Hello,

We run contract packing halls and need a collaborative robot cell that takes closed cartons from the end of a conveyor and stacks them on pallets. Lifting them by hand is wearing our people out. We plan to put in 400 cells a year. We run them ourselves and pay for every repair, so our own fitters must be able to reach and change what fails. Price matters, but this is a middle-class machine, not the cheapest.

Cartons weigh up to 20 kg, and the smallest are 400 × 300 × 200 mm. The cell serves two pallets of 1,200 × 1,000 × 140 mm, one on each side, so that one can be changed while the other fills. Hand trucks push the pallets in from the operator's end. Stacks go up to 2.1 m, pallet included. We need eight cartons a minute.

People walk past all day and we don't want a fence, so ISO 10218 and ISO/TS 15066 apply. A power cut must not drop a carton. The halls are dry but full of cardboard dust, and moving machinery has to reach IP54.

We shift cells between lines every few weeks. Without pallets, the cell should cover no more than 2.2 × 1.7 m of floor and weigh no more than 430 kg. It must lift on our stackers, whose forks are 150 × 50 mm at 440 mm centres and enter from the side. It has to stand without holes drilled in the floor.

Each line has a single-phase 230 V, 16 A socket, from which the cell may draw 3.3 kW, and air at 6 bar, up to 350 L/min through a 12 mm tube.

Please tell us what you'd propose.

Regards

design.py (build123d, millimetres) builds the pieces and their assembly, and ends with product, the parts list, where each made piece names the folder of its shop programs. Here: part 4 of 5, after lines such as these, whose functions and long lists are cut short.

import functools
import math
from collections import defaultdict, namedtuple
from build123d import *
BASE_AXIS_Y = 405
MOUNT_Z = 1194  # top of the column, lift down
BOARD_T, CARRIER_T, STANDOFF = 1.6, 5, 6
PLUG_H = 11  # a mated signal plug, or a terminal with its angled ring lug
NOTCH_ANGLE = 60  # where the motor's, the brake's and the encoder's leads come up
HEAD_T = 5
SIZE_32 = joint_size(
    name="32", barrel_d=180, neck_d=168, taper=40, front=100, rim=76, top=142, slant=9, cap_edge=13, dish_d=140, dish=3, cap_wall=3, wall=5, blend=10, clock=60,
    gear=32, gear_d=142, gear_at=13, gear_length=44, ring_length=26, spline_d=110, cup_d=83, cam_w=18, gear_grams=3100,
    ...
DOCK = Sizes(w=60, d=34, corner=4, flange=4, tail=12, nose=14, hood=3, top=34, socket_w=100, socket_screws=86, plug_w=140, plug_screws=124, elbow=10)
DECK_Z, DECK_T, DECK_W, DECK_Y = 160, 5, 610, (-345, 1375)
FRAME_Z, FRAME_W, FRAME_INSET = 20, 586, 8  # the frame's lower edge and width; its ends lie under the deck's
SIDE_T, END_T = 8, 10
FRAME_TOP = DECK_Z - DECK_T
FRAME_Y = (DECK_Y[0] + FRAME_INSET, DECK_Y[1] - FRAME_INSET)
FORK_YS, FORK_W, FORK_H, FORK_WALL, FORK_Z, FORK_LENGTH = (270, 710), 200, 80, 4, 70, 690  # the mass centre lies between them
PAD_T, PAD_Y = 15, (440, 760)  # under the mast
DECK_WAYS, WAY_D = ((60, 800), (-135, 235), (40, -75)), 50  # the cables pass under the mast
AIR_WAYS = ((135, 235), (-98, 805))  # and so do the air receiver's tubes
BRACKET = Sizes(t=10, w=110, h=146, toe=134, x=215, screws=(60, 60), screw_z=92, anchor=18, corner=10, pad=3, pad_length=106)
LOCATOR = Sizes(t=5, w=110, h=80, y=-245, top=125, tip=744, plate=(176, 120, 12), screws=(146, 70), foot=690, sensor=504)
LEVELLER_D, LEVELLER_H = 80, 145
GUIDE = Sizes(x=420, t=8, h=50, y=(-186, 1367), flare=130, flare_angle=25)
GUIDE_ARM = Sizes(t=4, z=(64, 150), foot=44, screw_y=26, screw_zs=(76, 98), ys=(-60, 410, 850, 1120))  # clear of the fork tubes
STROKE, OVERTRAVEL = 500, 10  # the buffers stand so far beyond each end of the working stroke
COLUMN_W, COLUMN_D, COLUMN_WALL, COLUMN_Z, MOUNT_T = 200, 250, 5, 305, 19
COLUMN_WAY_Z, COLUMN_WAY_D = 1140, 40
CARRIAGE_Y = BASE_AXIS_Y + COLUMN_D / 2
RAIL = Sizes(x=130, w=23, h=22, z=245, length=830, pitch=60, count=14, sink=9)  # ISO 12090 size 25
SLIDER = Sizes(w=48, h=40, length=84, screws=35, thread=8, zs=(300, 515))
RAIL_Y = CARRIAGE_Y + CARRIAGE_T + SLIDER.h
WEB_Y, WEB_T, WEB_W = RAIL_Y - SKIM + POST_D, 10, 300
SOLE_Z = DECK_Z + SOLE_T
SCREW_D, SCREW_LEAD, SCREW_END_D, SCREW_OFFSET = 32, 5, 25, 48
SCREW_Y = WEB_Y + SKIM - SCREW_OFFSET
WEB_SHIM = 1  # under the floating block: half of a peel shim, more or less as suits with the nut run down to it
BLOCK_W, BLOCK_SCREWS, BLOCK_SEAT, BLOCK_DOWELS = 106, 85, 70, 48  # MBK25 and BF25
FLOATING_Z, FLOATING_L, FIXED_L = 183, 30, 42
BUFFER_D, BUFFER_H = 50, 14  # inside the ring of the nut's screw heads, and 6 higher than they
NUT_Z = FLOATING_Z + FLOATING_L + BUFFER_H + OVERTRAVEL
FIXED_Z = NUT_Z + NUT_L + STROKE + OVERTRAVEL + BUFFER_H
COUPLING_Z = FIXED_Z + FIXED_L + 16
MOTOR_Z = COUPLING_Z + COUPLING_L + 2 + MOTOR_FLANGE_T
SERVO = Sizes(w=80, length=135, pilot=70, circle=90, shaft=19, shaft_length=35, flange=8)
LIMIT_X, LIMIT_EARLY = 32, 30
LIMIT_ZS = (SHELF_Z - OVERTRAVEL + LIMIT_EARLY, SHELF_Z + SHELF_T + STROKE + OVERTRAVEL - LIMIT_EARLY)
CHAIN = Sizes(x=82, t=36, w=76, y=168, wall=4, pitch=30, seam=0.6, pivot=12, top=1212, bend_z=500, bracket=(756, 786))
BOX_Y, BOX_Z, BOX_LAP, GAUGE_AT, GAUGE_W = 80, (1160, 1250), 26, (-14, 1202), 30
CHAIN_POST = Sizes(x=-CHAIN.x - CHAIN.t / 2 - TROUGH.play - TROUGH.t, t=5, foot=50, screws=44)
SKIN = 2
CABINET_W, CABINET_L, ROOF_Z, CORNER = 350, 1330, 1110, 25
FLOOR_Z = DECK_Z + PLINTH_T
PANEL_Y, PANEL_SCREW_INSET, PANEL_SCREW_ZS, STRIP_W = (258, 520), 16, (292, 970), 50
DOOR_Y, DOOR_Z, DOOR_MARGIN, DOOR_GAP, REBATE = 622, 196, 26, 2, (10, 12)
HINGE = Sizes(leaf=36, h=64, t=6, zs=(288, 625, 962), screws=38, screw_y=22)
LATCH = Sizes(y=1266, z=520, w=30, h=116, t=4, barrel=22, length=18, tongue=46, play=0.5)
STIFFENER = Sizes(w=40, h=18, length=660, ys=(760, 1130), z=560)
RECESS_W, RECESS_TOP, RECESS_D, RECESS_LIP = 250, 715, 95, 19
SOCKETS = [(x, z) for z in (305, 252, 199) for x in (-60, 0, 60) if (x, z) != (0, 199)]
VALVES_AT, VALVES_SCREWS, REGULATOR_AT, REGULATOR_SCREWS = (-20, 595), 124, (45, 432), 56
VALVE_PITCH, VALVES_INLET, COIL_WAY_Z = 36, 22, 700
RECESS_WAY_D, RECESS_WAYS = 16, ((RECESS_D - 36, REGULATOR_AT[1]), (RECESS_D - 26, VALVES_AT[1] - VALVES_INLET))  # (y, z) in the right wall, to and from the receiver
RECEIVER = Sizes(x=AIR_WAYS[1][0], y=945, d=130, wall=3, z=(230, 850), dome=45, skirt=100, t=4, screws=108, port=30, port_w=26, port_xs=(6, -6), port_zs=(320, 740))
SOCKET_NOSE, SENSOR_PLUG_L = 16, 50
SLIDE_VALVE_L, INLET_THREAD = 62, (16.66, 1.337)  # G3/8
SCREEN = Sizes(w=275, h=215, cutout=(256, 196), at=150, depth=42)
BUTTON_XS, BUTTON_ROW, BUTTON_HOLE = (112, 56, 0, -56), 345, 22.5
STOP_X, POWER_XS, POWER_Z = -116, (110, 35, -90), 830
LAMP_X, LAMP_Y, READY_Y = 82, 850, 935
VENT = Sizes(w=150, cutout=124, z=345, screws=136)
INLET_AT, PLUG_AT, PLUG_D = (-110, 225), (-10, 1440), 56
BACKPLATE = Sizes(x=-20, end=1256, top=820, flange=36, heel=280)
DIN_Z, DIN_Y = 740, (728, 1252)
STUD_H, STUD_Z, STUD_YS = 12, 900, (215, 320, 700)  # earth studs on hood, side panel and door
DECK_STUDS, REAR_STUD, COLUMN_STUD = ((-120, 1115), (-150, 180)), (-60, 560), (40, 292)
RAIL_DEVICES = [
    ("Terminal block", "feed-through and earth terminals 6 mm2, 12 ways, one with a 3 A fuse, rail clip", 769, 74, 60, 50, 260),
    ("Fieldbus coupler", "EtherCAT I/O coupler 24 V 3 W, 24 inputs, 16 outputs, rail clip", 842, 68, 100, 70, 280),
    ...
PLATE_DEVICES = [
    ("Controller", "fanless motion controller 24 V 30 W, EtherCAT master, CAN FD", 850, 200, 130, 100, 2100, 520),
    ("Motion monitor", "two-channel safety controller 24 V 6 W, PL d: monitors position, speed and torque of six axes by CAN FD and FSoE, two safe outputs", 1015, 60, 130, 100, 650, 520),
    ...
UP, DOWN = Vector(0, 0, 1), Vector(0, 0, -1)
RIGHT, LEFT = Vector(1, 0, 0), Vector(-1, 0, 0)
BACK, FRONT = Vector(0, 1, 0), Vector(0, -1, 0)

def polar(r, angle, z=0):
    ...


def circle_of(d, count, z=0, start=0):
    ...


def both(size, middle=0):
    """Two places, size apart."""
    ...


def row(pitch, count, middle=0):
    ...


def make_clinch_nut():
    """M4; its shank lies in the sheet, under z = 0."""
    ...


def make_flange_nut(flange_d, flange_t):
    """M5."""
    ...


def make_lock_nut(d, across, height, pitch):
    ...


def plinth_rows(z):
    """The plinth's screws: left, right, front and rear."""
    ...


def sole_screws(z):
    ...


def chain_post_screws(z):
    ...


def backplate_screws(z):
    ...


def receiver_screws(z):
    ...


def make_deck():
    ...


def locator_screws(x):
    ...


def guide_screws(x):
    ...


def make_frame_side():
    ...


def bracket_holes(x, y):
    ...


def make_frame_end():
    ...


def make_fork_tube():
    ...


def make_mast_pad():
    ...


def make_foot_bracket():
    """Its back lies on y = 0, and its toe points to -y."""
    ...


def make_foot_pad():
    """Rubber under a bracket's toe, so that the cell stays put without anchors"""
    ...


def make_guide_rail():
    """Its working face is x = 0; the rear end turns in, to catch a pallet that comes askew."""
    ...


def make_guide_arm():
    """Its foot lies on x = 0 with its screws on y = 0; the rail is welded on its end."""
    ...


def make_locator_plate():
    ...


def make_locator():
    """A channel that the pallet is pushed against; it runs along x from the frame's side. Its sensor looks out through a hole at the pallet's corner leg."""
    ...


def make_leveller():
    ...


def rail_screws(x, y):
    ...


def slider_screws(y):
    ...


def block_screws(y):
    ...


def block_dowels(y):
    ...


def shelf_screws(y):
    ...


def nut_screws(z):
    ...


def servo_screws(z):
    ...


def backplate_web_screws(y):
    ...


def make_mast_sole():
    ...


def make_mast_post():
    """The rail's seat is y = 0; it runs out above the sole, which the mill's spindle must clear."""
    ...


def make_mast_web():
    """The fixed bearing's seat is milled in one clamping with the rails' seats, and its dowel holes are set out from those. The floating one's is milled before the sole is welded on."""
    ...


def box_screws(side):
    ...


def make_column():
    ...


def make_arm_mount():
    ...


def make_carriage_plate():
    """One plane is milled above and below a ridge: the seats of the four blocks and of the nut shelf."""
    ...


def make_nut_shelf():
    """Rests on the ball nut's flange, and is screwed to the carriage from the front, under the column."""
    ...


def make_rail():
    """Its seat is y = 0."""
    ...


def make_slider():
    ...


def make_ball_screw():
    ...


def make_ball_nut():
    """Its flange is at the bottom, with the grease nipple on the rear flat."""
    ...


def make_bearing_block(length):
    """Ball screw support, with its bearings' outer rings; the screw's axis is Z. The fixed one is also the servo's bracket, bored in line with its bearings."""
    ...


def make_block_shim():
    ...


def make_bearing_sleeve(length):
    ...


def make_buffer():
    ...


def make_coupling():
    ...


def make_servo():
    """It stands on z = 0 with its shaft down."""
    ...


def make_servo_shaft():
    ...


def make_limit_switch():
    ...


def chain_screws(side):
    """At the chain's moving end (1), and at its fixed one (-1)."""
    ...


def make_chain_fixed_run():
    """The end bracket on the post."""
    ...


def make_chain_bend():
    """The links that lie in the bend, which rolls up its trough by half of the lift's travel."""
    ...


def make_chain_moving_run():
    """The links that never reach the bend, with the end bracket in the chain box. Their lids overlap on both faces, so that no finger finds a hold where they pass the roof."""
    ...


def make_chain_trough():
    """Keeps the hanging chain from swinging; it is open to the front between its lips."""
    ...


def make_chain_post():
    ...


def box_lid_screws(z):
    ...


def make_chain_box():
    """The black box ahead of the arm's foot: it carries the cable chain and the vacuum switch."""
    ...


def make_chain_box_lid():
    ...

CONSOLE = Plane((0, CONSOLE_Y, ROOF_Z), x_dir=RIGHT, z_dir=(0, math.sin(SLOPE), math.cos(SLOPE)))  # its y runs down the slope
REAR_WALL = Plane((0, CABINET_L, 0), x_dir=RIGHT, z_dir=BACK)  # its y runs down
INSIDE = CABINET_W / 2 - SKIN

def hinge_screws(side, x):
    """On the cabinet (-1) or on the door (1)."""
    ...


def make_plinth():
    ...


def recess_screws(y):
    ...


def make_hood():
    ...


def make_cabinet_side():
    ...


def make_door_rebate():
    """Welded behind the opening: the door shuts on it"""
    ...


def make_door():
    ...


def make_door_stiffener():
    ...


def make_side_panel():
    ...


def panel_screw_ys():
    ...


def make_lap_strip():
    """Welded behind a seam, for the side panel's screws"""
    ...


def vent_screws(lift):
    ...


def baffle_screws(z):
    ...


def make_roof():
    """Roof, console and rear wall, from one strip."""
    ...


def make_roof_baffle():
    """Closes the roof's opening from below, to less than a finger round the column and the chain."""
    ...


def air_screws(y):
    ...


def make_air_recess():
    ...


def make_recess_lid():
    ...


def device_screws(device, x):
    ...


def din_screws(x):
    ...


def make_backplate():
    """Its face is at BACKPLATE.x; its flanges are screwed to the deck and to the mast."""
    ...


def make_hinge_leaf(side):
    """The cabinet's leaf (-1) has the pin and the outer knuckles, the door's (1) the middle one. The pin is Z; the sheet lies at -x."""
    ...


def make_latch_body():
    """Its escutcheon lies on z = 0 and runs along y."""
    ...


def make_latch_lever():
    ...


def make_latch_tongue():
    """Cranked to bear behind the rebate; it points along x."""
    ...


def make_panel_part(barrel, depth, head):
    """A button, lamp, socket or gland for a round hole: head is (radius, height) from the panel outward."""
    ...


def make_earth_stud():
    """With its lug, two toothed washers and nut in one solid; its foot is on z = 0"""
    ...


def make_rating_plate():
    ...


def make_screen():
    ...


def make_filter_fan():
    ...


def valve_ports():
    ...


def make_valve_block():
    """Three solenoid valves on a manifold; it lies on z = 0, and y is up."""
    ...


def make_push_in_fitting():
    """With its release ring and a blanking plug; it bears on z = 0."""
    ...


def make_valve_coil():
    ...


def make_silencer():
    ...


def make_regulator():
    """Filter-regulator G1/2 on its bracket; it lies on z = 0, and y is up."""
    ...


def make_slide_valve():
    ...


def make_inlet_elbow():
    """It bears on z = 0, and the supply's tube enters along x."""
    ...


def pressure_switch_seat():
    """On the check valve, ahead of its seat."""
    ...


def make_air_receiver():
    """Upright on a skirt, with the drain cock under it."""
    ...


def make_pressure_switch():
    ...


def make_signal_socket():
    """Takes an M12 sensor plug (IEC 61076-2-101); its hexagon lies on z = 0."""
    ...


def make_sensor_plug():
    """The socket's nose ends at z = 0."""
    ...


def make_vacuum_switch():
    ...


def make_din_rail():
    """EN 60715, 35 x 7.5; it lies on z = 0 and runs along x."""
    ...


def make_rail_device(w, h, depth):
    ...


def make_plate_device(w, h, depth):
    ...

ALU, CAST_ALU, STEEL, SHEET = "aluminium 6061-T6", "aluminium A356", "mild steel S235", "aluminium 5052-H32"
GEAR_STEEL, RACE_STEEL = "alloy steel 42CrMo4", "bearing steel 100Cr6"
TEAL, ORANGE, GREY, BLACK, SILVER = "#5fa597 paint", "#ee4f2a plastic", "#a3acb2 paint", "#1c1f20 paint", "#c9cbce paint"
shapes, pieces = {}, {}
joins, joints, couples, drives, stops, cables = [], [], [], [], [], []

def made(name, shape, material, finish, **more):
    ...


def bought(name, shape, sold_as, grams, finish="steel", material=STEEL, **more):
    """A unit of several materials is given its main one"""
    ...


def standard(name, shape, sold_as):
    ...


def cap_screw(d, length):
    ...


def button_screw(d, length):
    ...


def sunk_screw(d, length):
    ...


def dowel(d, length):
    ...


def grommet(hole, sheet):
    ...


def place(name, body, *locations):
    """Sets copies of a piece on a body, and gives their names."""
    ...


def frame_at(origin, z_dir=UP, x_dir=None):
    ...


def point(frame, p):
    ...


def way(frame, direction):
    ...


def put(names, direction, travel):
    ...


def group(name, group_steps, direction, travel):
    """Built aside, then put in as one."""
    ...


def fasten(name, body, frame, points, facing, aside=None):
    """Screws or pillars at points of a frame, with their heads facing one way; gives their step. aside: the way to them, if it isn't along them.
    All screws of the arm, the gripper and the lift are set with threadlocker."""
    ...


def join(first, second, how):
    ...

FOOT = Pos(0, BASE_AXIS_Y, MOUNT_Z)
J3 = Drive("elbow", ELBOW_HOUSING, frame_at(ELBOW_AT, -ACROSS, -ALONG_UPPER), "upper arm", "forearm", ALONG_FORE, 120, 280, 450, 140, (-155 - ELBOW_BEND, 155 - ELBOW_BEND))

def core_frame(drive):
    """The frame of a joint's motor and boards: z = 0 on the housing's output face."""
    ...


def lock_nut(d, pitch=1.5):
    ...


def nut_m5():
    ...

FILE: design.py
def fit_clinch_nuts(sheet, points, inward, body="frame"):
    """Pressed into the back of a sheet, which is at the points; gives their step."""
    nuts = place(standard("Clinch nut M4", make_clinch_nut(), "CLINCH M4"), body, *[frame_at(p, inward) for p in points])
    join(nuts, sheet, "press")
    return put(nuts, inward, 5)


def fit_earth_stud(body, plate, at, facing):
    """Masked while the plate is coated, and of aluminium on aluminium sheet; gives its step."""
    if pieces[plate[0].rsplit("-", 1)[0]]["material"] == SHEET:
        stud = bought("Sheet earth stud", make_earth_stud(), "aluminium earthing weld stud M6 with tinned lug, toothed lock washers and nut", 6, "aluminium", SHEET)
    else:
        stud = bought("Earth stud", make_earth_stud(), "earthing weld stud M6 with lug, toothed lock washers and nut", 9, "zinc steel")
    stud = place(stud, body, frame_at(at, facing))
    join(stud, plate, "weld")
    return put(stud, facing, 5)


def fit_panel_part(name, sold_as, finish, frames, barrel, depth, head, body="frame", wall=SKIN, material="PA6"):
    """Through its hole from outside, with its nut behind."""
    shape, outward = make_panel_part(barrel, depth, head), way(frames[0], UP)
    part = place(bought(name, shape, sold_as, shape.volume / 900 * (1 if material == "PA6" else 4), finish, material), body, *frames)
    nut = lock_nut(barrel)
    nuts = place(nut, body, *[frame * Pos(0, 0, -wall) * Rot(180, 0, 0) for frame in frames])
    return [put(part, outward, depth + 2), put(nuts, -outward, depth + 2)]


def fit_base():
    """Welded in a jig with MAG fillets, and then coated."""
    body, c = "frame", LOCATOR
    sides = place(made("Frame side", make_frame_side(), STEEL, BLACK), body, *[Pos(x, 0) for x in both(FRAME_W - SIDE_T)])
    ends = place(made("Frame end", make_frame_end(), STEEL, BLACK), body, Pos(0, FRAME_Y[0] + END_T / 2), Pos(0, FRAME_Y[1] - END_T / 2))
    forks = place(made("Fork tube", make_fork_tube(), STEEL, BLACK), body, *[Pos(0, y, FORK_Z) for y in FORK_YS])
    pad = place(made("Mast pad", make_mast_pad(), STEEL, BLACK), body)
    deck = place(made("Deck", make_deck(), STEEL, BLACK), body)
    join(sides, ends + forks + pad + deck, "weld")
    join(ends + pad, deck, "weld")
    order = [put(deck, UP, 0), put(pad, DOWN, 30), put(sides, DOWN, 30), put(ends, DOWN, 150), put(forks, RIGHT, FORK_LENGTH)]
    order += [fit_earth_stud(body, deck, (x, y, DECK_Z), UP) for x, y in DECK_STUDS]
    order = group("base frame", order, UP, 0)
    for y, turn, facing in ((FRAME_Y[0], 0, FRONT), (FRAME_Y[1], 180, BACK)):
        frames = [Pos(x, y) * Rot(0, 0, turn) for x in both(2 * BRACKET.x)]
        for frame in frames:
            bracket = place(made("Foot bracket", make_foot_bracket(), STEEL, "zinc steel"), body, frame)
            sole = place(made("Foot pad", make_foot_pad(), "rubber NBR", "black rubber"), body, frame)
            join(sole, bracket, "glue")
            order += group(bracket[0], [put(bracket, UP, 0), put(sole, DOWN, 10)], facing, 30)
        order += [fasten(cap_screw(10, 20), body, frame, bracket_holes(0, -BRACKET.t), FRONT) for frame in frames]
    for side, name in ((1, "right"), (-1, "left")):
        frame, outward = Pos(0, c.y) * Rot(0, 0, 90 - 90 * side), RIGHT * side
        plate = place(made("Locator plate", make_locator_plate(), STEEL, BLACK), body, Pos(side * (FRAME_W + c.plate[2]) / 2, 0))
        channel = place(made("Pallet locator", make_locator(), STEEL, BLACK), body, frame)
        join(plate, channel, "weld")
        foot = place(bought("Levelling foot", make_leveller(), f"levelling foot {LEVELLER_D} with an anti-slip rubber sole, M16", 420, "zinc steel"), body, frame * Pos(c.foot, 0))
        nut = standard("Nut M16", make_lock_nut(16, 24, 14.8, 2), "ISO4032 M16")
        lower, upper = place(nut, body, frame * Pos(c.foot, 0, c.top - c.t - 14.8)), place(nut, body, frame * Pos(c.foot, 0, c.top))
        seat = frame_at((side * c.sensor, c.y - c.w / 2 + c.t, c.top - c.h / 2 - 8), BACK)
        sensor = fit_panel_part("Pallet sensor", "diffuse photoelectric sensor M18, 24 V, range 300", "black plastic", [seat], 18, 12, ((11, 0), (11, 70)), wall=c.t)
        sensor[0] = {"put": sensor[0]["put"], "path": [BACK * 14, DOWN * c.h]}
        order += group(f"{name} locator", [put(channel, UP, 0), put(plate, -outward, 20), *group(f"{name} leveller", [put(foot, UP, 0), put(lower, UP, 60)], DOWN, 130), put(upper, UP, 30), *sensor], outward, 30)
        order.append(fasten(cap_screw(8, 20), body, Location(), locator_screws(side * (FRAME_W / 2 + c.plate[2])), outward))
        rail = place(made("Guide rail", make_guide_rail(), STEEL, BLACK), body, Pos(side * GUIDE.x, 0, DECK_Z - GUIDE.h / 2) * Rot(0, 90 - 90 * side, 0))
        arms = place(made("Guide arm", make_guide_arm(), STEEL, BLACK), body, *[Pos(side * FRAME_W / 2, y) * Rot(0, 0, 90 - 90 * side) for y in GUIDE_ARM.ys])
        join(arms, rail, "weld")
        order += group(f"{name} guide", [put(rail, UP, 0), put(arms, -outward, 20)], outward, 60)
        order.append(fasten(cap_screw(8, 12), body, Location(), guide_screws(side * (FRAME_W / 2 + GUIDE_ARM.t)), outward))
    grommets = place(grommet(WAY_D, DECK_T), body, *[Pos(x, y, DECK_Z) for x, y in DECK_WAYS + AIR_WAYS])
    join(grommets, deck, "snap")
    return order + [put(grommets, UP, 15)]

def fit_lift():
    body, here, axis = "frame", Location(), Pos(0, SCREW_Y)
    sole = place(made("Mast sole", make_mast_sole(), STEEL, BLACK), body)
    posts = place(made("Mast post", make_mast_post(), STEEL, BLACK), body, *[Pos(x, RAIL_Y) for x in both(2 * RAIL.x)])
    web = place(made("Mast web", make_mast_web(), STEEL, BLACK), body)
    join(posts, sole + web, "weld")
    join(web, sole, "weld")
    order = group("mast", [put(sole, UP, 0), put(posts, UP, 20), put(web, BACK, 20)], UP, 20)
    order.append(fasten(cap_screw(12, 40), body, here, sole_screws(SOLE_Z), UP))

    guide = "linear guide size 25, rail with two blocks"
    rails = place(bought("Rail", make_rail(), guide, 2800, material=RACE_STEEL), body, *[Pos(x, RAIL_Y) for x in both(2 * RAIL.x)])
    sliders = place(bought("Guide block", make_slider(), guide, 510, material=RACE_STEEL), "column", *[Pos(x, RAIL_Y, z) for x in both(2 * RAIL.x) for z in SLIDER.zs])
    order += [put(rails, FRONT, 30), fasten(cap_screw(6, 20), body, here, [p for x in both(2 * RAIL.x) for p in rail_screws(x, RAIL_Y - RAIL.h + RAIL.sink)], FRONT)]
    order += [put(sliders[k::2], UP, RAIL.length) for k in (0, 1)]

    drive = f"ground ball screw {SCREW_D} x {SCREW_LEAD} with flange nut, ends and flange machined to order"
    spindle = place(bought("Ball screw", make_ball_screw(), drive, 4000, material=GEAR_STEEL), "lift screw", axis)
    nut = place(bought("Ball nut", make_ball_nut(), drive, 680, material=RACE_STEEL), "column", axis)
    shelf = place(made("Nut shelf", make_nut_shelf(), STEEL, "blackened steel"), "column")
    screw_steps = [put(spindle + nut, UP, 0), put(shelf, UP, STROKE + 150), fasten(cap_screw(8, 25), "column", here, nut_screws(NUT_Z), DOWN)]
    buffers = []
    for name, z, length, side, unit, grams in (("Floating", FLOATING_Z, FLOATING_L, DOWN, "ball screw support unit BF25, centre height 48", 1500),
                                               ("Fixed", FIXED_Z, FIXED_L, UP, "ball screw support unit MBK25 with a bracket for an 80 mm servo", 3900)):
        housing = place(bought(f"{name} bearing block", make_bearing_block(length), unit, grams, "blackened steel"), body, axis * Pos(0, 0, z))
        sleeve = place(bought(f"{name} bearing ring", make_bearing_sleeve(length), unit, 4 * length, material=RACE_STEEL), "lift screw", axis * Pos(0, 0, z))
        buffer = place(bought("Buffer", make_buffer(), f"buffer ring {SCREW_D + 3} x {BUFFER_D} x {BUFFER_H}", 17, "black rubber", "rubber NBR"), body, axis * Pos(0, 0, z - BUFFER_H if side is UP else z + length))
        join(sleeve, spindle, "press")  # a close fit under the unit's lock nut or circlip
        join(buffer, housing, "glue")
        screw_steps += [put(buffer, side, 120), put(housing + sleeve, side, 100)]
        buffers += buffer
    lock = place(lock_nut(SCREW_END_D), "lift screw", axis * Pos(0, 0, FIXED_Z + FIXED_L))
    coupling = place(bought("Coupling", make_coupling(), "jaw coupling 55 with a clamp hub at each end, bores 20 and 19", 330, "aluminium", ALU), "lift screw", axis * Pos(0, 0, COUPLING_Z))
    pins = place(dowel(8, 16), body, *[frame_at(p, FRONT) for p in block_dowels(WEB_Y + WEB_T)])
    join(pins, web, "press")
    shim = place(bought("Block shim", make_block_shim(), f"laminated peel shim {BLOCK_W} x {FLOATING_L} x {2 * WEB_SHIM}, peeled to about {WEB_SHIM}", 23, "stainless steel", "stainless steel 304"), body)
    order += [put(pins, FRONT, 30), put(shim, FRONT, 30), *group("lift screw", screw_steps + [put(lock, UP, 120), put(coupling, UP, 100)], FRONT, 150)]
    order.append(fasten(cap_screw(10, 80), body, here, block_screws(SCREW_Y + SCREW_OFFSET - BLOCK_SEAT), FRONT))
    servo, seat = "AC servo motor 230 V 750 W, 2.4 Nm, with 3.2 Nm brake and safety-rated absolute encoder", MOTOR_Z
    case = place(bought("Lift servo", make_servo(), servo, 2400, "black paint", ALU), body, axis * Pos(0, 0, seat))
    shaft = place(bought("Lift servo shaft", make_servo_shaft(), servo, 700, material="steel C45"), "lift screw", axis * Pos(0, 0, seat))
    join(coupling, spindle + shaft, "clamp")
    order += [put(case + shaft, UP, 200), fasten(cap_screw(6, 20), body, here, servo_screws(seat + SERVO.flange), UP)]
    switch = bought("Limit switch", make_limit_switch(), "inductive proximity switch M12 x 1, 24 V, range 4, with lock nut", 30, "chrome", "brass C360")
    order.append(put(place(switch, body, *[frame_at((LIMIT_X, WEB_Y + WEB_T, z), BACK) for z in LIMIT_ZS]), BACK, 30))

    column = place(made("Column", make_column(), STEEL, BLACK), "column")
    mount = place(made("Arm mount", make_arm_mount(), STEEL, BLACK), "column")
    carriage = place(made("Carriage plate", make_carriage_plate(), STEEL, BLACK), "column")
    join(column, mount + carriage, "weld")  # in a jig that holds the mount's finished face square to the carriage plate
    front = BASE_AXIS_Y - COLUMN_D / 2
    bush = place(grommet(COLUMN_WAY_D, COLUMN_WALL), "column", frame_at((0, front, COLUMN_WAY_Z), FRONT))
    join(bush, column, "snap")
    fittings = [fit_earth_stud("column", mount, (*COLUMN_STUD, MOUNT_Z), UP), put(bush, FRONT, 15)]
    order += group("column", [put(column, UP, 0), put(mount, UP, 20), put(carriage, BACK, 20), *fittings], FRONT, 200)
    order.append(fasten(cap_screw(6, 20), "column", here, slider_screws(CARRIAGE_Y), FRONT))
    order.append(fasten(cap_screw(8, 30), "column", here, shelf_screws(CARRIAGE_Y), FRONT))  # tightened with the nut run up to the fixed bearing

    post = place(made("Chain post", make_chain_post(), STEEL, BLACK), body)
    trough = place(made("Chain trough", make_chain_trough(), "steel DC01", BLACK), body)
    join(trough, post, "weld")  # spot welds
    sold_as = "fully enclosed cable chain 28 x 60 with overlapping lids, R 82, 1240 long, with its end brackets"
    parts = (("fixed run", make_chain_fixed_run(), 50, body), ("bend", make_chain_bend(), 380, "chain bend"), ("moving run", make_chain_moving_run(), 790, "column"))
    chain = [place(bought(f"Cable chain {part}", shape, sold_as, grams, "black plastic", "PA6-GF30"), owner)[0] for part, shape, grams, owner in parts]
    order += [*group("chain post", [put(post, UP, 0), put(trough, RIGHT, 10)], UP, 20), fasten(cap_screw(6, 12), body, here, chain_post_screws(DECK_Z + CHAIN_POST.t), UP), put(chain, UP, 400),
              fasten(cap_screw(5, 16), body, here, [p + LEFT * CHAIN_POST.t for p in chain_screws(-1)], LEFT)]

    joints.append({"name": "lift", "type": "slide", "on": body, "moves": "column", "at": (RAIL.x, RAIL_Y, SLIDER.zs[0]), "axis": UP, "range": (-OVERTRAVEL, STROKE + OVERTRAVEL)})
    joints.append({"name": "lift screw", "type": "hinge", "on": body, "moves": "lift screw", "at": (0, SCREW_Y, FIXED_Z), "axis": UP})
    joints.append({"name": "chain bend", "type": "slide", "on": body, "moves": "chain bend", "at": (0, CHAIN.y, CHAIN.bend_z), "axis": UP, "range": (-OVERTRAVEL / 2, (STROKE + OVERTRAVEL) / 2)})
    couples.append({"follows": "chain bend", "drive": "lift", "ratio": 0.5, "cable": True})
    couples.append({"follows": "lift screw", "drive": "lift", "ratio": -360 / SCREW_LEAD, "between": spindle + nut, "unit": True})
    drives.append({"joint": "lift", "by": case + shaft, "rated": 2700, "peak": 8000, "speed": 250, "brake": True})
    stops.append({"joint": "lift", "at": -OVERTRAVEL, "between": nut + buffers[:1]})
    stops.append({"joint": "lift", "at": STROKE + OVERTRAVEL, "between": nut + buffers[1:]})
    return order


def on_backplate(y, z):
    return frame_at((BACKPLATE.x, y, z), RIGHT, BACK)


def fit_electrics():
    body, here, x = "frame", Location(), BACKPLATE.x
    plate = place(made("Backplate", make_backplate(), "galvanised steel DX51D", "zinc steel"), body)
    rail = place(bought("DIN rail", make_din_rail(), "top-hat rail EN 60715 35 x 7.5", 170, "zinc steel"), body, on_backplate(sum(DIN_Y) / 2, DIN_Z))
    nuts = lambda points: put(place(nut_m5(), body, *[frame_at(p, LEFT) for p in points]), LEFT, 10)
    wiring = [put(plate, UP, 0), put(rail, RIGHT, 10), fasten(button_screw(5, 10), body, here, din_screws(x + 1), RIGHT), nuts(din_screws(x - SKIN))]
    for name, sold_as, y, w, h, depth, grams in RAIL_DEVICES:
        device = place(bought(name, make_rail_device(w, h, depth), sold_as, grams, "light grey plastic", "PC-ABS V0"), body, on_backplate(y, DIN_Z))
        join(device, rail, "clamp")
        wiring.append(put(device, BACK, DIN_Y[1] - y + w))
    order = group("backplate", wiring, UP, 30)
    order += [fasten(cap_screw(6, 10), body, here, backplate_screws(DECK_Z + SKIN), UP), fasten(cap_screw(6, 10), body, here, backplate_web_screws(WEB_Y + WEB_T + SKIN), BACK)]
    for device in PLATE_DEVICES:
        name, sold_as, y, w, h, depth, grams, z = device
        order.append(put(place(bought(name, make_plate_device(w, h, depth), sold_as, grams, "aluminium", ALU), body, on_backplate(y, z)), RIGHT, 10))
        order += [fasten(button_screw(5, 10), body, here, device_screws(device, x + 2), RIGHT), nuts(device_screws(device, x - SKIN))]
    return order


def fit_air_recess():
    body, here = "frame", Location()
    wall = lambda x, z: frame_at((x, RECESS_D, z), FRONT, RIGHT)
    recess = place(made("Air recess", make_air_recess(), SHEET, GREY), body)
    lid = place(made("Recess lid", make_recess_lid(), SHEET, GREY), body)
    join(recess, lid, "weld")
    block_name = "manifold with three 5/2 spring-return solenoid valves, 24 V 3 W"
    valves = place(bought("Valve block", make_valve_block(), block_name, 900, "#c8c6bc paint", ALU), body, wall(*VALVES_AT))
    coils = place(bought("Valve coil", make_valve_coil(), "solenoid pilot 24 V 3 W", 70, "black plastic", "PA6"), body, *[wall(x, VALVES_AT[1]) for x in row(VALVE_PITCH, 3, VALVES_AT[0])])
    fittings = place(bought("Silencer", make_silencer(), "exhaust silencer M10 x 1", 12, "black plastic", "PA6"), body, *[frame_at((x, RECESS_D - 41, VALVES_AT[1] - 45), DOWN) for x in row(VALVE_PITCH, 3, VALVES_AT[0])])
    regulator = place(bought("Filter regulator", make_regulator(), "filter-regulator G1/2, 0.5 to 8.5 bar, with gauge", 520, "#dcdcd6 paint", ALU), body, wall(*REGULATOR_AT))
    plugs = bought("Push-in fitting", make_push_in_fitting(), "push-in fitting M10 x 1 for an 8 tube, with blanking plug", 10, "black plastic", "PA6")
    plugs = place(plugs, body, *[wall(*VALVES_AT) * Pos(p) for p in valve_ports()])
    inlet = Vector(REGULATOR_AT[0] - 28, RECESS_D - 36, REGULATOR_AT[1])
    slide = place(bought("Slide valve", make_slide_valve(), "hand slide valve G1/2, inlet G3/8", 90, "#1b7fb0 paint", ALU), body, frame_at(inlet, LEFT))
    elbow = place(bought("Inlet elbow", make_inlet_elbow(), "swivelling push-in elbow G3/8 for a 12 tube", 35, "black plastic", "PA6"), body, frame_at(inlet + LEFT * SLIDE_VALVE_L, LEFT, DOWN))
    side_ways = place(grommet(RECESS_WAY_D, SKIN), body, *[frame_at((RECESS_W / 2, y, z), LEFT) for y, z in RECESS_WAYS])
    coil_way = place(grommet(RECESS_WAY_D, SKIN), body, wall(VALVES_AT[0], COIL_WAY_Z))
    join(side_ways + coil_way, recess, "snap")
    socket = bought("Signal socket", make_signal_socket(), "panel socket M12 x 1 with M16 fixing thread, 24 V, keyed", 28, "chrome", "brass C360")
    sockets = place(socket, body, *[wall(x, z) for x, z in SOCKETS])
    nuts = place(lock_nut(16), body, *[frame_at((x, RECESS_D + SKIN, z), BACK, RIGHT) for x, z in SOCKETS])
    sensor_plug = place(bought("Sensor plug", make_sensor_plug(), "cable plug M12 x 1, 24 V, keyed", 22, "black plastic", "PA6"), body, wall(*SOCKETS[-1]) * Pos(0, 0, SOCKET_NOSE))
    screws = air_screws(RECESS_D)
    sides, top = recess_screws(2 * SKIN)
    return [put(recess, UP, 0), fit_clinch_nuts(recess, sides + air_screws(RECESS_D + SKIN), BACK), *group("recess lid", [put(lid, UP, 0), fit_clinch_nuts(lid, top, BACK)], UP, 10),
            put(side_ways, LEFT, 10), put(coil_way, FRONT, 10),
            *group("valves", [put(valves, UP, 0), put(coils, UP, 10), put(fittings, DOWN, 10), put(plugs, FRONT, 10)], FRONT, 100), fasten(button_screw(4, 10), body, here, [p + FRONT * 6 for p in screws[:2]], FRONT),
            *group("regulator", [put(regulator, UP, 0), put(slide, LEFT, 20), put(elbow, LEFT, 20)], FRONT, 100), fasten(button_screw(4, 8), body, here, [p + FRONT * 3 for p in screws[2:]], FRONT),
            put(sockets, FRONT, 16), put(nuts, BACK, 16), put(sensor_plug, FRONT, 10)]


def fit_receiver():
    sold_as = "aluminium air receiver 7 L, 11 bar, upright, with inlet check valve, relief valve and drain cock"
    receiver = place(bought("Air receiver", make_air_receiver(), sold_as, 2900, "aluminium", ALU), "frame")
    switch = place(bought("Pressure switch", make_pressure_switch(), "pressure switch M10 x 1, 24 V, opening under 4.5 bar", 60, "stainless steel", "stainless steel 304"), "frame", Pos(pressure_switch_seat()))
    return [*group("receiver", [put(receiver, UP, 0), put(switch, UP, 10)], LEFT, 100), fasten(cap_screw(6, 12), "frame", Location(), receiver_screws(DECK_Z + RECEIVER.t), UP)]


def fit_door(side, name):
    """Flush door on three hinges, with a lever latch."""
    body, latch, outward, c = f"{name} door", f"{name} latch", RIGHT * side, LATCH
    skin, pin_y = side * CABINET_W / 2, DOOR_Y + DOOR_GAP / 2
    door = place(made("Door", make_door(), SHEET, GREY), body, Pos(skin - side * SKIN / 2, 0))
    ribs = place(made("Door stiffener", make_door_stiffener(), SHEET, GREY), body, *[Pos(side * INSIDE, y, STIFFENER.z) * Rot(0, 0, 90 + 90 * side) for y in STIFFENER.ys])
    join(ribs, door, "weld")  # short TIG fillets
    frames = [Pos(skin + side * HINGE.t, pin_y, z) * Rot(0, 90 - 90 * side, 0) for z in HINGE.zs]
    fixed = place(bought("Hinge cabinet leaf", make_hinge_leaf(-1), "surface hinge 72 x 64", 85, "black paint", "zinc"), "frame", *frames)
    moving = place(bought("Hinge door leaf", make_hinge_leaf(1), "surface hinge 72 x 64", 75, "black paint", "zinc"), body, *frames)
    frame = frame_at((skin, c.y, c.z), outward, BACK * side)
    case = place(bought("Latch", make_latch_body(), "key-locking cabinet lever latch with friction detent", 90, "chrome", "zinc"), body, frame)
    lever = place(bought("Latch lever", make_latch_lever(), "key-locking cabinet lever latch with friction detent", 70, "chrome", "zinc"), latch, frame)
    nut = place(lock_nut(c.barrel), body, frame * Pos(0, 0, -SKIN) * Rot(180, 0, 0))
    tongue = place(bought("Latch tongue", make_latch_tongue(), "cranked cam 46 for a cabinet latch", 25, "zinc steel"), latch, frame_at((skin, c.y, c.z), outward, BACK))
    leaf = [put(door, UP, 0), put(ribs, -outward, 10), fit_clinch_nuts(door, hinge_screws(1, side * INSIDE), -outward, body),
            fit_earth_stud(body, door, (side * INSIDE, STUD_YS[2], STUD_Z), -outward), put(case + lever, outward, 30), put(nut, -outward, 25),
            put(tongue, -outward, 10), fasten(button_screw(5, 10), latch, frame, [(0, 0, -c.length - 3.1)], DOWN)]
    joints.append({"name": body, "type": "hinge", "on": "frame", "moves": body, "at": frames[0].position, "axis": DOWN * side, "range": (0, 180), "after": {latch: 90}})
    joints.append({"name": latch, "type": "hinge", "on": body, "moves": latch, "at": frame.position, "axis": outward, "holds_by": lever + case})  # it stops inside after a quarter turn
    stops.append({"joint": body, "at": 0, "between": door + [f"Door rebate-{1 + (side > 0)}"]})
    stops.append({"joint": body, "at": 180, "between": moving[:1] + fixed[:1]})
    screws = [fasten(sunk_screw(4, 12), owner, Location(), hinge_screws(k, skin + side * HINGE.t), outward) for k, owner in ((1, body), (-1, "frame"))]
    by_the_vent = [-outward * (CABINET_W / 2 - 20), DOWN * (c.z - VENT.z), BACK * 120]  # a fitter opens the door to screw the tongue on
    return [*group(body, leaf[:-2], outward, 60), put(fixed + moving, outward, 10), *screws, *[{"put": step["put"], "path": by_the_vent} for step in leaf[-2:]]]


def fit_cabinet():
    """The shell is one TIG weldment of aluminium, lowered over the mast and the backplate."""
    body, here = "frame", Location()
    plinth = place(made("Plinth", make_plinth(), SHEET, GREY), body)
    hood = place(made("Hood", make_hood(), SHEET, GREY), body)
    sides = place(made("Cabinet side", make_cabinet_side(), SHEET, GREY), body, *[Pos(x, 0) for x in both(CABINET_W - SKIN)])
    rebates = place(made("Door rebate", make_door_rebate(), SHEET, GREY), body, *[Pos(x, 0) for x in both(2 * INSIDE - SKIN)])
    strip = made("Lap strip", make_lap_strip(), SHEET, GREY)
    front_strips = place(strip, body, *[Pos(x, PANEL_Y[0]) for x in both(2 * INSIDE - SKIN)])
    rear_strips = place(strip, body, *[Pos(x, PANEL_Y[1]) * Rot(0, 0, 180) for x in both(2 * INSIDE - SKIN)])
    roof = place(made("Roof", make_roof(), SHEET, GREY), body)
    join(hood + sides, plinth + roof, "weld")
    join(roof, plinth, "weld")
    join(front_strips, hood, "weld")
    hood_steps, side_steps = [put(hood, UP, 0), put(front_strips, BACK, 60)], []
    for k, inward in enumerate((RIGHT, LEFT)):
        wall = -inward.X * INSIDE
        nuts = [fit_clinch_nuts([strips[k]], [Vector(wall, y, z) + inward * SKIN for z in PANEL_SCREW_ZS], inward) for strips, y in zip((front_strips, rear_strips), panel_screw_ys())]
        join([rebates[k], rear_strips[k]], [sides[k]], "weld")
        hood_steps += [nuts[0], fit_earth_stud(body, hood, (wall, STUD_YS[0], STUD_Z), inward)]
        side_steps += group(f"side {k + 1}", [put([sides[k]], UP, 0), put([rebates[k], rear_strips[k]], inward, 10), nuts[1], fit_clinch_nuts([sides[k]], hinge_screws(-1, wall), inward)], UP, 10)
    roof_steps = [put(roof, UP, 0), fit_clinch_nuts(roof, vent_screws(-SKIN), FRONT), fit_earth_stud(body, roof, (REAR_STUD[0], CABINET_L - SKIN, REAR_STUD[1]), FRONT)]
    shell = [put(plinth, UP, 0), *group("hood", hood_steps, UP, 10), *side_steps]
    shell += [*group("roof", roof_steps, UP, 20), *group("air recess", fit_air_recess(), DOWN, 10)[:1], {"put": ["@air recess"], "path": [BACK * 400, DOWN * 700]}]
    shell.append(fasten(button_screw(4, 8), body, here, sum(recess_screws(0), []), FRONT))
    baffle = place(made("Roof baffle", make_roof_baffle(), SHEET, BLACK), body)
    label = place(bought("Rating plate", make_rating_plate(), "self-adhesive rating plate", 5, "#d5dad8 paint", "aluminium 1050-H14"), body)
    join(label, hood, "glue")
    nuts = place(bought("Flange nut M5", make_flange_nut(11.8, 1), "serrated flange nut DIN 6923 M5", 1.8, "zinc steel"), body, *[frame_at(p, DOWN) for p in baffle_screws(ROOF_Z - 2 * SKIN)])
    shell += [{"put": baffle, "path": [DOWN * 40, BACK * 30, DOWN * 1000]}, fasten(button_screw(5, 10), body, here, baffle_screws(ROOF_Z), UP), put(nuts, DOWN, 12), put(label, FRONT, 10)]

    on_console = lambda x, y: CONSOLE.location * Pos(x, y)
    on_rear = lambda x, z: REAR_WALL.location * Pos(x, -z)
    on_roof = lambda x: Pos(x, LAMP_Y, ROOF_Z)
    screen = place(bought("Touch screen", make_screen(), "10 inch touch panel 24 V 12 W with a panel clip on each side", 1400, "#3b4045 plastic", "PC-ABS V0"), body, on_console(0, SCREEN.at))
    join(screen, roof, "clamp")
    # the fan blows in through its filter, and the air leaves round the column and the chain, which keeps dust out of their gaps
    fan = place(bought("Filter fan", make_filter_fan(), "filter fan 150, 24 V 6 W, 60 m3/h", 350, "light grey plastic", "ABS V0"), body, on_rear(0, VENT.z))
    shell += [put(screen, CONSOLE.z_dir, 50)]
    for side in (-1, 1):
        skin = side * CABINET_W / 2
        sheet = place(made("Side panel", make_side_panel(), SHEET, GREY), body, Pos(skin - side * SKIN / 2, 0))
        shell += group(f"side panel {side + 2}", [put(sheet, UP, 0), fit_earth_stud(body, sheet, (side * INSIDE, STUD_YS[1], STUD_Z), LEFT * side)], RIGHT * side, 20)
        shell.append(fasten(button_screw(4, 8), body, here, [(skin, y, z) for y in panel_screw_ys() for z in PANEL_SCREW_ZS], RIGHT * side))
    button = ((15, 0), (15, 8), (11, 8), (11, 12))
    shell += fit_panel_part("Green button", "push button 22, green, 24 V", "green plastic", [on_console(x, BUTTON_ROW) for x in BUTTON_XS[::2]], 22, 45, button)
    shell += fit_panel_part("Red button", "push button 22, red, 24 V", "red plastic", [on_console(x, BUTTON_ROW) for x in BUTTON_XS[1::2]], 22, 45, button)
    shell += fit_panel_part("Emergency stop", "emergency stop button 22, two break contacts", "red plastic", [on_console(STOP_X, BUTTON_ROW)], 22, 45, ((16, 0), (16, 10), (10, 10), (10, 22), (20, 24), (20, 32), (12, 37)))
    shell += fit_panel_part("Green button", "push button 22, green, 24 V", "green plastic", [on_rear(POWER_XS[0], POWER_Z)], 22, 45, button)
    shell += fit_panel_part("Red button", "push button 22, red, 24 V", "red plastic", [on_rear(POWER_XS[1], POWER_Z)], 22, 45, button)
    shell += fit_panel_part("Isolator", "rotary mains isolator switch 230 V 25 A, two poles", "black plastic", [on_rear(POWER_XS[2], POWER_Z)], 22, 55, ((28, 0), (28, 8), (18, 10), (16, 34)))
    shell += fit_panel_part("Mains inlet", "panel inlet plug 230 V 20 A with earth, locking", "black plastic", [on_rear(*INLET_AT)], 22, 25, ((19, 0), (19, 6), (15, 6), (15, 26)))
    shell += fit_panel_part("Signal tower", "signal lamp 24 V 2 W, red, on a round foot", "#e8401f plastic", [on_roof(LAMP_X)], 22, 20, ((33, 0), (33, 18), (29, 20), (26, 42), (16, 58), (14, 60), (12, 205)))
    shell += fit_panel_part("Beacon", "beacon 24 V 2 W with buzzer, amber", "#f59a1b plastic", [on_roof(-LAMP_X)], 22, 20, ((33, 0), (33, 18), (30, 20), (29, 62), (22, 72)))
    shell += fit_panel_part("Pallet button", "metal push button 22, 24 V", "chrome", [Pos(x, READY_Y, ROOF_Z) for x in both(2 * LAMP_X)], 22, 30, ((14, 0), (14, 14), (16, 15), (16, 25)), material="stainless steel 304")
    order = group("shell", shell, UP, 1100)
    order += [fasten(button_screw(5, 8), body, here, points, UP, outward * 100) for points, outward in zip(plinth_rows(FLOOR_Z), (LEFT, RIGHT, FRONT, BACK))]

    box = place(made("Chain box", make_chain_box(), SHEET, BLACK), "column")
    lid = place(made("Chain box lid", make_chain_box_lid(), SHEET, BLACK), "column")
    gauge = place(bought("Vacuum switch", make_vacuum_switch(), "digital vacuum switch 24 V with panel clip", 40, "white plastic", "ABS"), "column", frame_at((GAUGE_AT[0], BOX_Y, GAUGE_AT[1]), FRONT, RIGHT))
    join(gauge, box, "clamp")
    order += group("chain box", [put(box, UP, 0), fit_clinch_nuts(box, box_lid_screws(BOX_Z[1] - 2 * SKIN), DOWN, "column"), put(gauge, FRONT, 20)], UP, 100)
    order += [put(lid, UP, 10), fasten(button_screw(4, 8), "column", here, box_lid_screws(BOX_Z[1]), UP)]
    order.append(fasten(button_screw(5, 10), "column", here, [p + RIGHT * SKIN for p in chain_screws(1)], RIGHT))
    for side, name in ((-1, "left"), (1, "right")):
        outward = RIGHT * side
        order.append(fasten(button_screw(4, 8), "column", here, [p + outward * SKIN for p in box_screws(side)], outward))
        order += fit_door(side, name)
    return order + [put(fan, BACK, 70), fasten(button_screw(4, 10), body, here, vent_screws(6), BACK)]


# ---------------------------------------------------------------- cables, air lines and hose
# Mains 230 V 16 A: plug and cord > inlet > isolator > 16 A breaker > filter > drive supply, control supply and lift drive. These leads have live, neutral and earth cores.
# Earth: inlet > earth terminals, which bond the backplate > studs on deck, shell and both doors; deck > column; shell > both side panels.
# 48 V 42 A from the drive supply: 40 A breaker > two contactors in series > brake shunt > arm socket and plug > the five drive boards, one after the other. The controller shares 1900 W among them.
#   The precharge relay and its 10 ohm bridge the contactor nearer the arm. At a reset the other contactor closes without current, the relay charges the boards' 2.1 mF with 4.8 A at most,
#   and after 0.3 s, 14 time constants, the bridged contactor closes on less than 1 V. The gate supply comes last.
#   Two FEP cores of 6 mm2, which bear all that the supply can give, run as far as the elbow. There a 15 A fuse on the board feeds the two cores of 1.5 mm2 to wrist and tool.
#   Each board drives its joint's motor by three cores (40 A and 60 A peak on the large boards, 14 A and 20 A on the small), and feeds its read head with 5 V (encoder lead).
#   Power cores end in ring lugs, which pass the hollow shafts one by one; all other leads end in keyed plugs.
#   No encoder lead has the control cable's plug: they are JST GH 6-way and PH 6-way on the large boards, GH 7-way and GH 6-way on the small.
# 48 V 3 A from the drive supply, ahead of the contactors, through the fuse terminal. The arm's control cable has six cores: logic supply, gate supply, brake supply, 0 V and the CAN FD pair.
#   The gate supply and the brake supply each pass two contacts of the safety relay in series. No board joins them to its bridge's DC link, so a back-driven motor feeds neither.
#   Each brake coil (brake lead) lies between the brake supply and its board's switch.
# 24 V 10 A from the control supply, which limits its current: terminals > controller, motion monitor, coupler, safety relay, screen, fan and lift drive.
# EtherCAT: controller > coupler, and controller > motion monitor > lift drive. CAN FD: controller > terminals > motion monitor and the five boards; the controller and the tool joint's board each end it with 120 ohm.
# Lift drive 230 V 5 A: servo power by one cable, its encoder by another; both limit switches; the lift resistor, which takes the 500 J of a descent.
#   The lift's brake, 24 V 0.4 A: the drive's brake output > both contacts of the brake relay > a cable of its own to the servo. At each start the drive tries the brake with 1.3 times the load.
# Coupler inputs: six buttons, two pallet sensors, vacuum switch, pressure switch, six sockets, the safety relay's state. Outputs: three valves, signal tower, beacon.
# Motion monitor: each board's two controllers send it angle, speed and torque, apart and with a checksum, every 4 ms; the lift drive sends its own by FSoE.
#   It compares the channels, and opens its two outputs to the safety relay if they differ, fall silent or pass a limit. It keeps arm and carton out of the sector over the console.
#   Unless a scanner on the first socket reports its field clear, the limits are 250 mm/s for any point of arm or carton, 50 mm/s for the lift, and 140 N over the weight that is carried.
#   With the field clear, it still holds the stretched arm to a speed from which an emergency stop can't tip the cell; the tipping test sets it.
# Safety relay inputs, with two channels each: emergency stop; motion monitor; first socket, for a scanner or light curtain; second socket, for a further stop button at the conveyor.
#   Also the feedback contacts of contactors, precharge relay and brake relay, the console's first button (reset) and its last (release).
#   On a stop the controller has 0.5 s to slow down. Then the relay cuts gate supply, brake supply, brake relay, precharge relay, both contactor coils and the lift drive's torque-off input,
#   whatever the firmware does: all six brakes close, and the vacuum stays on. Only a reset brings them back.
#   To free a person, the held release button closes the arm's brake supply alone, and the joint chosen on the screen lets go in short pulses, without drive power.
#   If the lift is chosen, it gets torque and brake relay back, and creeps up at a safely limited 10 mm/s; its brake never opens without torque.
# Air 6 bar: slide valve > regulator > pressure switch > check valve and receiver > two valves > two tubes through chain, column, docking connector and hose > ejectors. A thin tube brings the vacuum back to its switch.
#   Both valves switch together and are open without current, so a power cut drops no carton while there is air. When the air alone fails, the pressure switch has the carton set down on the receiver's air.
#   Without air the ejectors' flaps shut the vacuum in until they leak. If the power is cut too, the arm needs a battery, still to be sized, to set the carton down before that. Only the third valve, which is shut without current, lets a carton go: it blows the cups off through a tube of its own.
#   The tubes aren't drawn where they lie in the hose
BEND = 3.05  # bend radius, times the diameter
POWER, SIGNAL, AIR, EARTH = "black rubber", "grey plastic", "black plastic", "green plastic"


def on(body, *points, frame=Location()):
    return [(body, point(frame, p)) for p in points]


def lay(d, finish, route):
    """A cable through (body, point) corners, each rounded to its bend radius."""
    ways = [(b[1] - a[1]).normalized() for a, b in zip(route, route[1:])]
    through = [[*route[0], ways[0]]]
    for (body, corner), before, after in zip(route[1:], ways, ways[1:]):
        tangent = BEND * d * math.tan(math.radians(before.get_angle(after)) / 2)
        for p, heading in ((corner - before * tangent, before), (corner + after * tangent, after)):
            if (p - through[-1][1]).length > 0.5:
                through.append([body, p, heading])
    cables.append({"d": d, "finish": finish, "through": through + [[*route[-1], ways[-1]]]})


def over_to_plug(drive, plug, start, d, aside=0):
    """Rises at start, in the joint's frame, and turns down onto a plug or terminal of its board."""
    j = drive.housing.size
    seat = polar(*j.board.plugs[plug], j.board_at + BOARD_T) + BACK * aside
    top = seat.Z + BEND * d + PLUG_H
    return on(drive.body, (start.X, start.Y, top), (seat.X, seat.Y, top), seat, frame=core_frame(drive))


def from_branch(drive, kind, d, offset):
    """From the branch's mouth up the gap beside the motor to the board."""
    j, housing = drive.housing.size, drive.housing
    riser = polar((j.barrel_d / 2 - j.wall + max(j.casing_d, j.board.d) / 2) / 2 + 6 * (j is SIZE_32), j.board.risers[kind], j.front + 12)
    mouth = point(drive.frame, (housing.reach - 4, 0, 0)) + offset
    return [(drive.body, mouth)] + on(drive.body, riser, frame=core_frame(drive)) + over_to_plug(drive, "branch_" + kind, riser, d)

def through_shaft(drive, kind, d, offset):
    """From the output flange through the hollow shaft, where it twists, to the board."""
    j, core = drive.housing.size, core_frame(drive)
    local, plug = point(core.inverse(), core.position + offset), "wrist_plus" if drive is J3 and kind == "plus" else "shaft_" + kind
    return on(drive.output, local + UP * (j.gear_at - j.floor), frame=core) + on(drive.body, local + UP * j.carrier_at, frame=core) + over_to_plug(drive, plug, local, d)


def lay_joint_leads(drive):
    j, body = drive.housing.size, drive.body
    core, notch, aside = core_frame(drive), Rot(0, 0, NOTCH_ANGLE), j.board.notch_w / 2 - 3
    for offset, phase in zip(circle_of(1.2 * j.lead_d, 3, 0, NOTCH_ANGLE), row(j.board.phase_pitch, 3)):
        start = polar(j.lead_r, NOTCH_ANGLE, j.stator_at + j.stator_length) + offset
        lay(j.lead_d, POWER, on(body, start, frame=core) + over_to_plug(drive, "motor", start, j.lead_d, phase))
    for plug, r, side, z in (("brake", j.brake_d / 2, -aside, j.plate_back + j.brake_length - 5), ("encoder", j.code_d / 2 + 4.5, aside, j.carrier_at - HEAD_T / 2)):
        x = math.sqrt(r * r - side * side)
        riser = point(notch, (max(x + 9, j.board.notch_r + 6), side, z))
        lay(2.5, SIGNAL, on(body, point(notch, (x, side, z)), riser, frame=core) + over_to_plug(drive, plug, riser, 2.5))


def under_the_mast(lane):
    """Down the rear way in the deck, forward under the mast, and up the front way; lane is the offset in both."""
    (rear_x, rear_y), (front_x, front_y) = DECK_WAYS[:2]
    z = (FORK_Z + FORK_H / 2 + FRAME_TOP - PAD_T) / 2
    return on("frame", (rear_x + lane[0], rear_y + lane[1], z), (front_x + lane[0], front_y + lane[1], z))


def through_chain(start, lane):
    """Up from start beside the chain's post, and through the chain to the top of its box."""
    c, y = CHAIN, CHAIN.y + lane
    over, bend = c.bracket[1] + 34, [Vector(0, y, c.bend_z) + Vector(c.x * math.cos(a), 0, c.x * math.sin(a)) / math.cos(math.pi / 12) for a in [math.pi * (1 + (k + 0.5) / 6) for k in range(6)]]
    return on("frame", (start.X, start.Y, over), (-c.x, y, over)) + on("chain bend", *bend) + on("column", (c.x, y, c.top - 60), (c.x, y, BOX_Z[1] - 12))


def lay_chain_links():
    """The straight links that the bend takes in on one side and gives out on the other, 262 in all at every height, are drawn by their two side bands"""
    c = CHAIN
    for y in both(c.w - 2 * c.wall, c.y):
        lay(2 * c.wall, "black plastic", on("frame", (-c.x, y, c.bracket[0])) + on("chain bend", (-c.x, y, c.bend_z)))
        lay(2 * c.wall, "black plastic", on("chain bend", (c.x, y, c.bend_z)) + on("column", (c.x, y, c.bend_z + OVERTRAVEL / 2 + 1)))


def into_column(start, x, z, port):
    """Down from start in the chain box, through the column's grommet at x and z from its middle, and up to a port of the arm's socket."""
    level, end = COLUMN_WAY_Z + z, FOOT.position + port + DOWN * DOCK.tail
    return on("column", (x, start.Y, start.Z), (x, start.Y, level), (x, BASE_AXIS_Y - COLUMN_D / 2 + 20, level), at_height(end, level), end)


def rail_terminal(index, side, x=5, y=0):
    """On the top (1) or the underside (-1) of a device on the rail."""
    _, _, middle, _, h, _, _ = RAIL_DEVICES[index]
    return Vector(x, middle + y, DIN_Z + side * h / 2)


def plate_terminal(index, side, x=5, y=0):
    _, _, middle, _, h, _, _, z = PLATE_DEVICES[index]
    return Vector(x, middle + y, z + side * h / 2)


def at_height(p, z):
    return Vector(p.X, p.Y, z)


def lay_lane(d, finish, start, z, end):
    lay(d, finish, on("frame", start, at_height(start, z), at_height(end, z), end))


def to_the_front(start, k, lane):
    """Down from a device on the rail, past the controller, and under the mast."""
    x, y = DECK_WAYS[0]
    down = Vector(96 + 6 * k, y + lane[1], 0)
    return on("frame", start, at_height(start, 660), at_height(down, 660), at_height(down, 216), (x + lane[0], y + lane[1], 190)) + under_the_mast(lane)
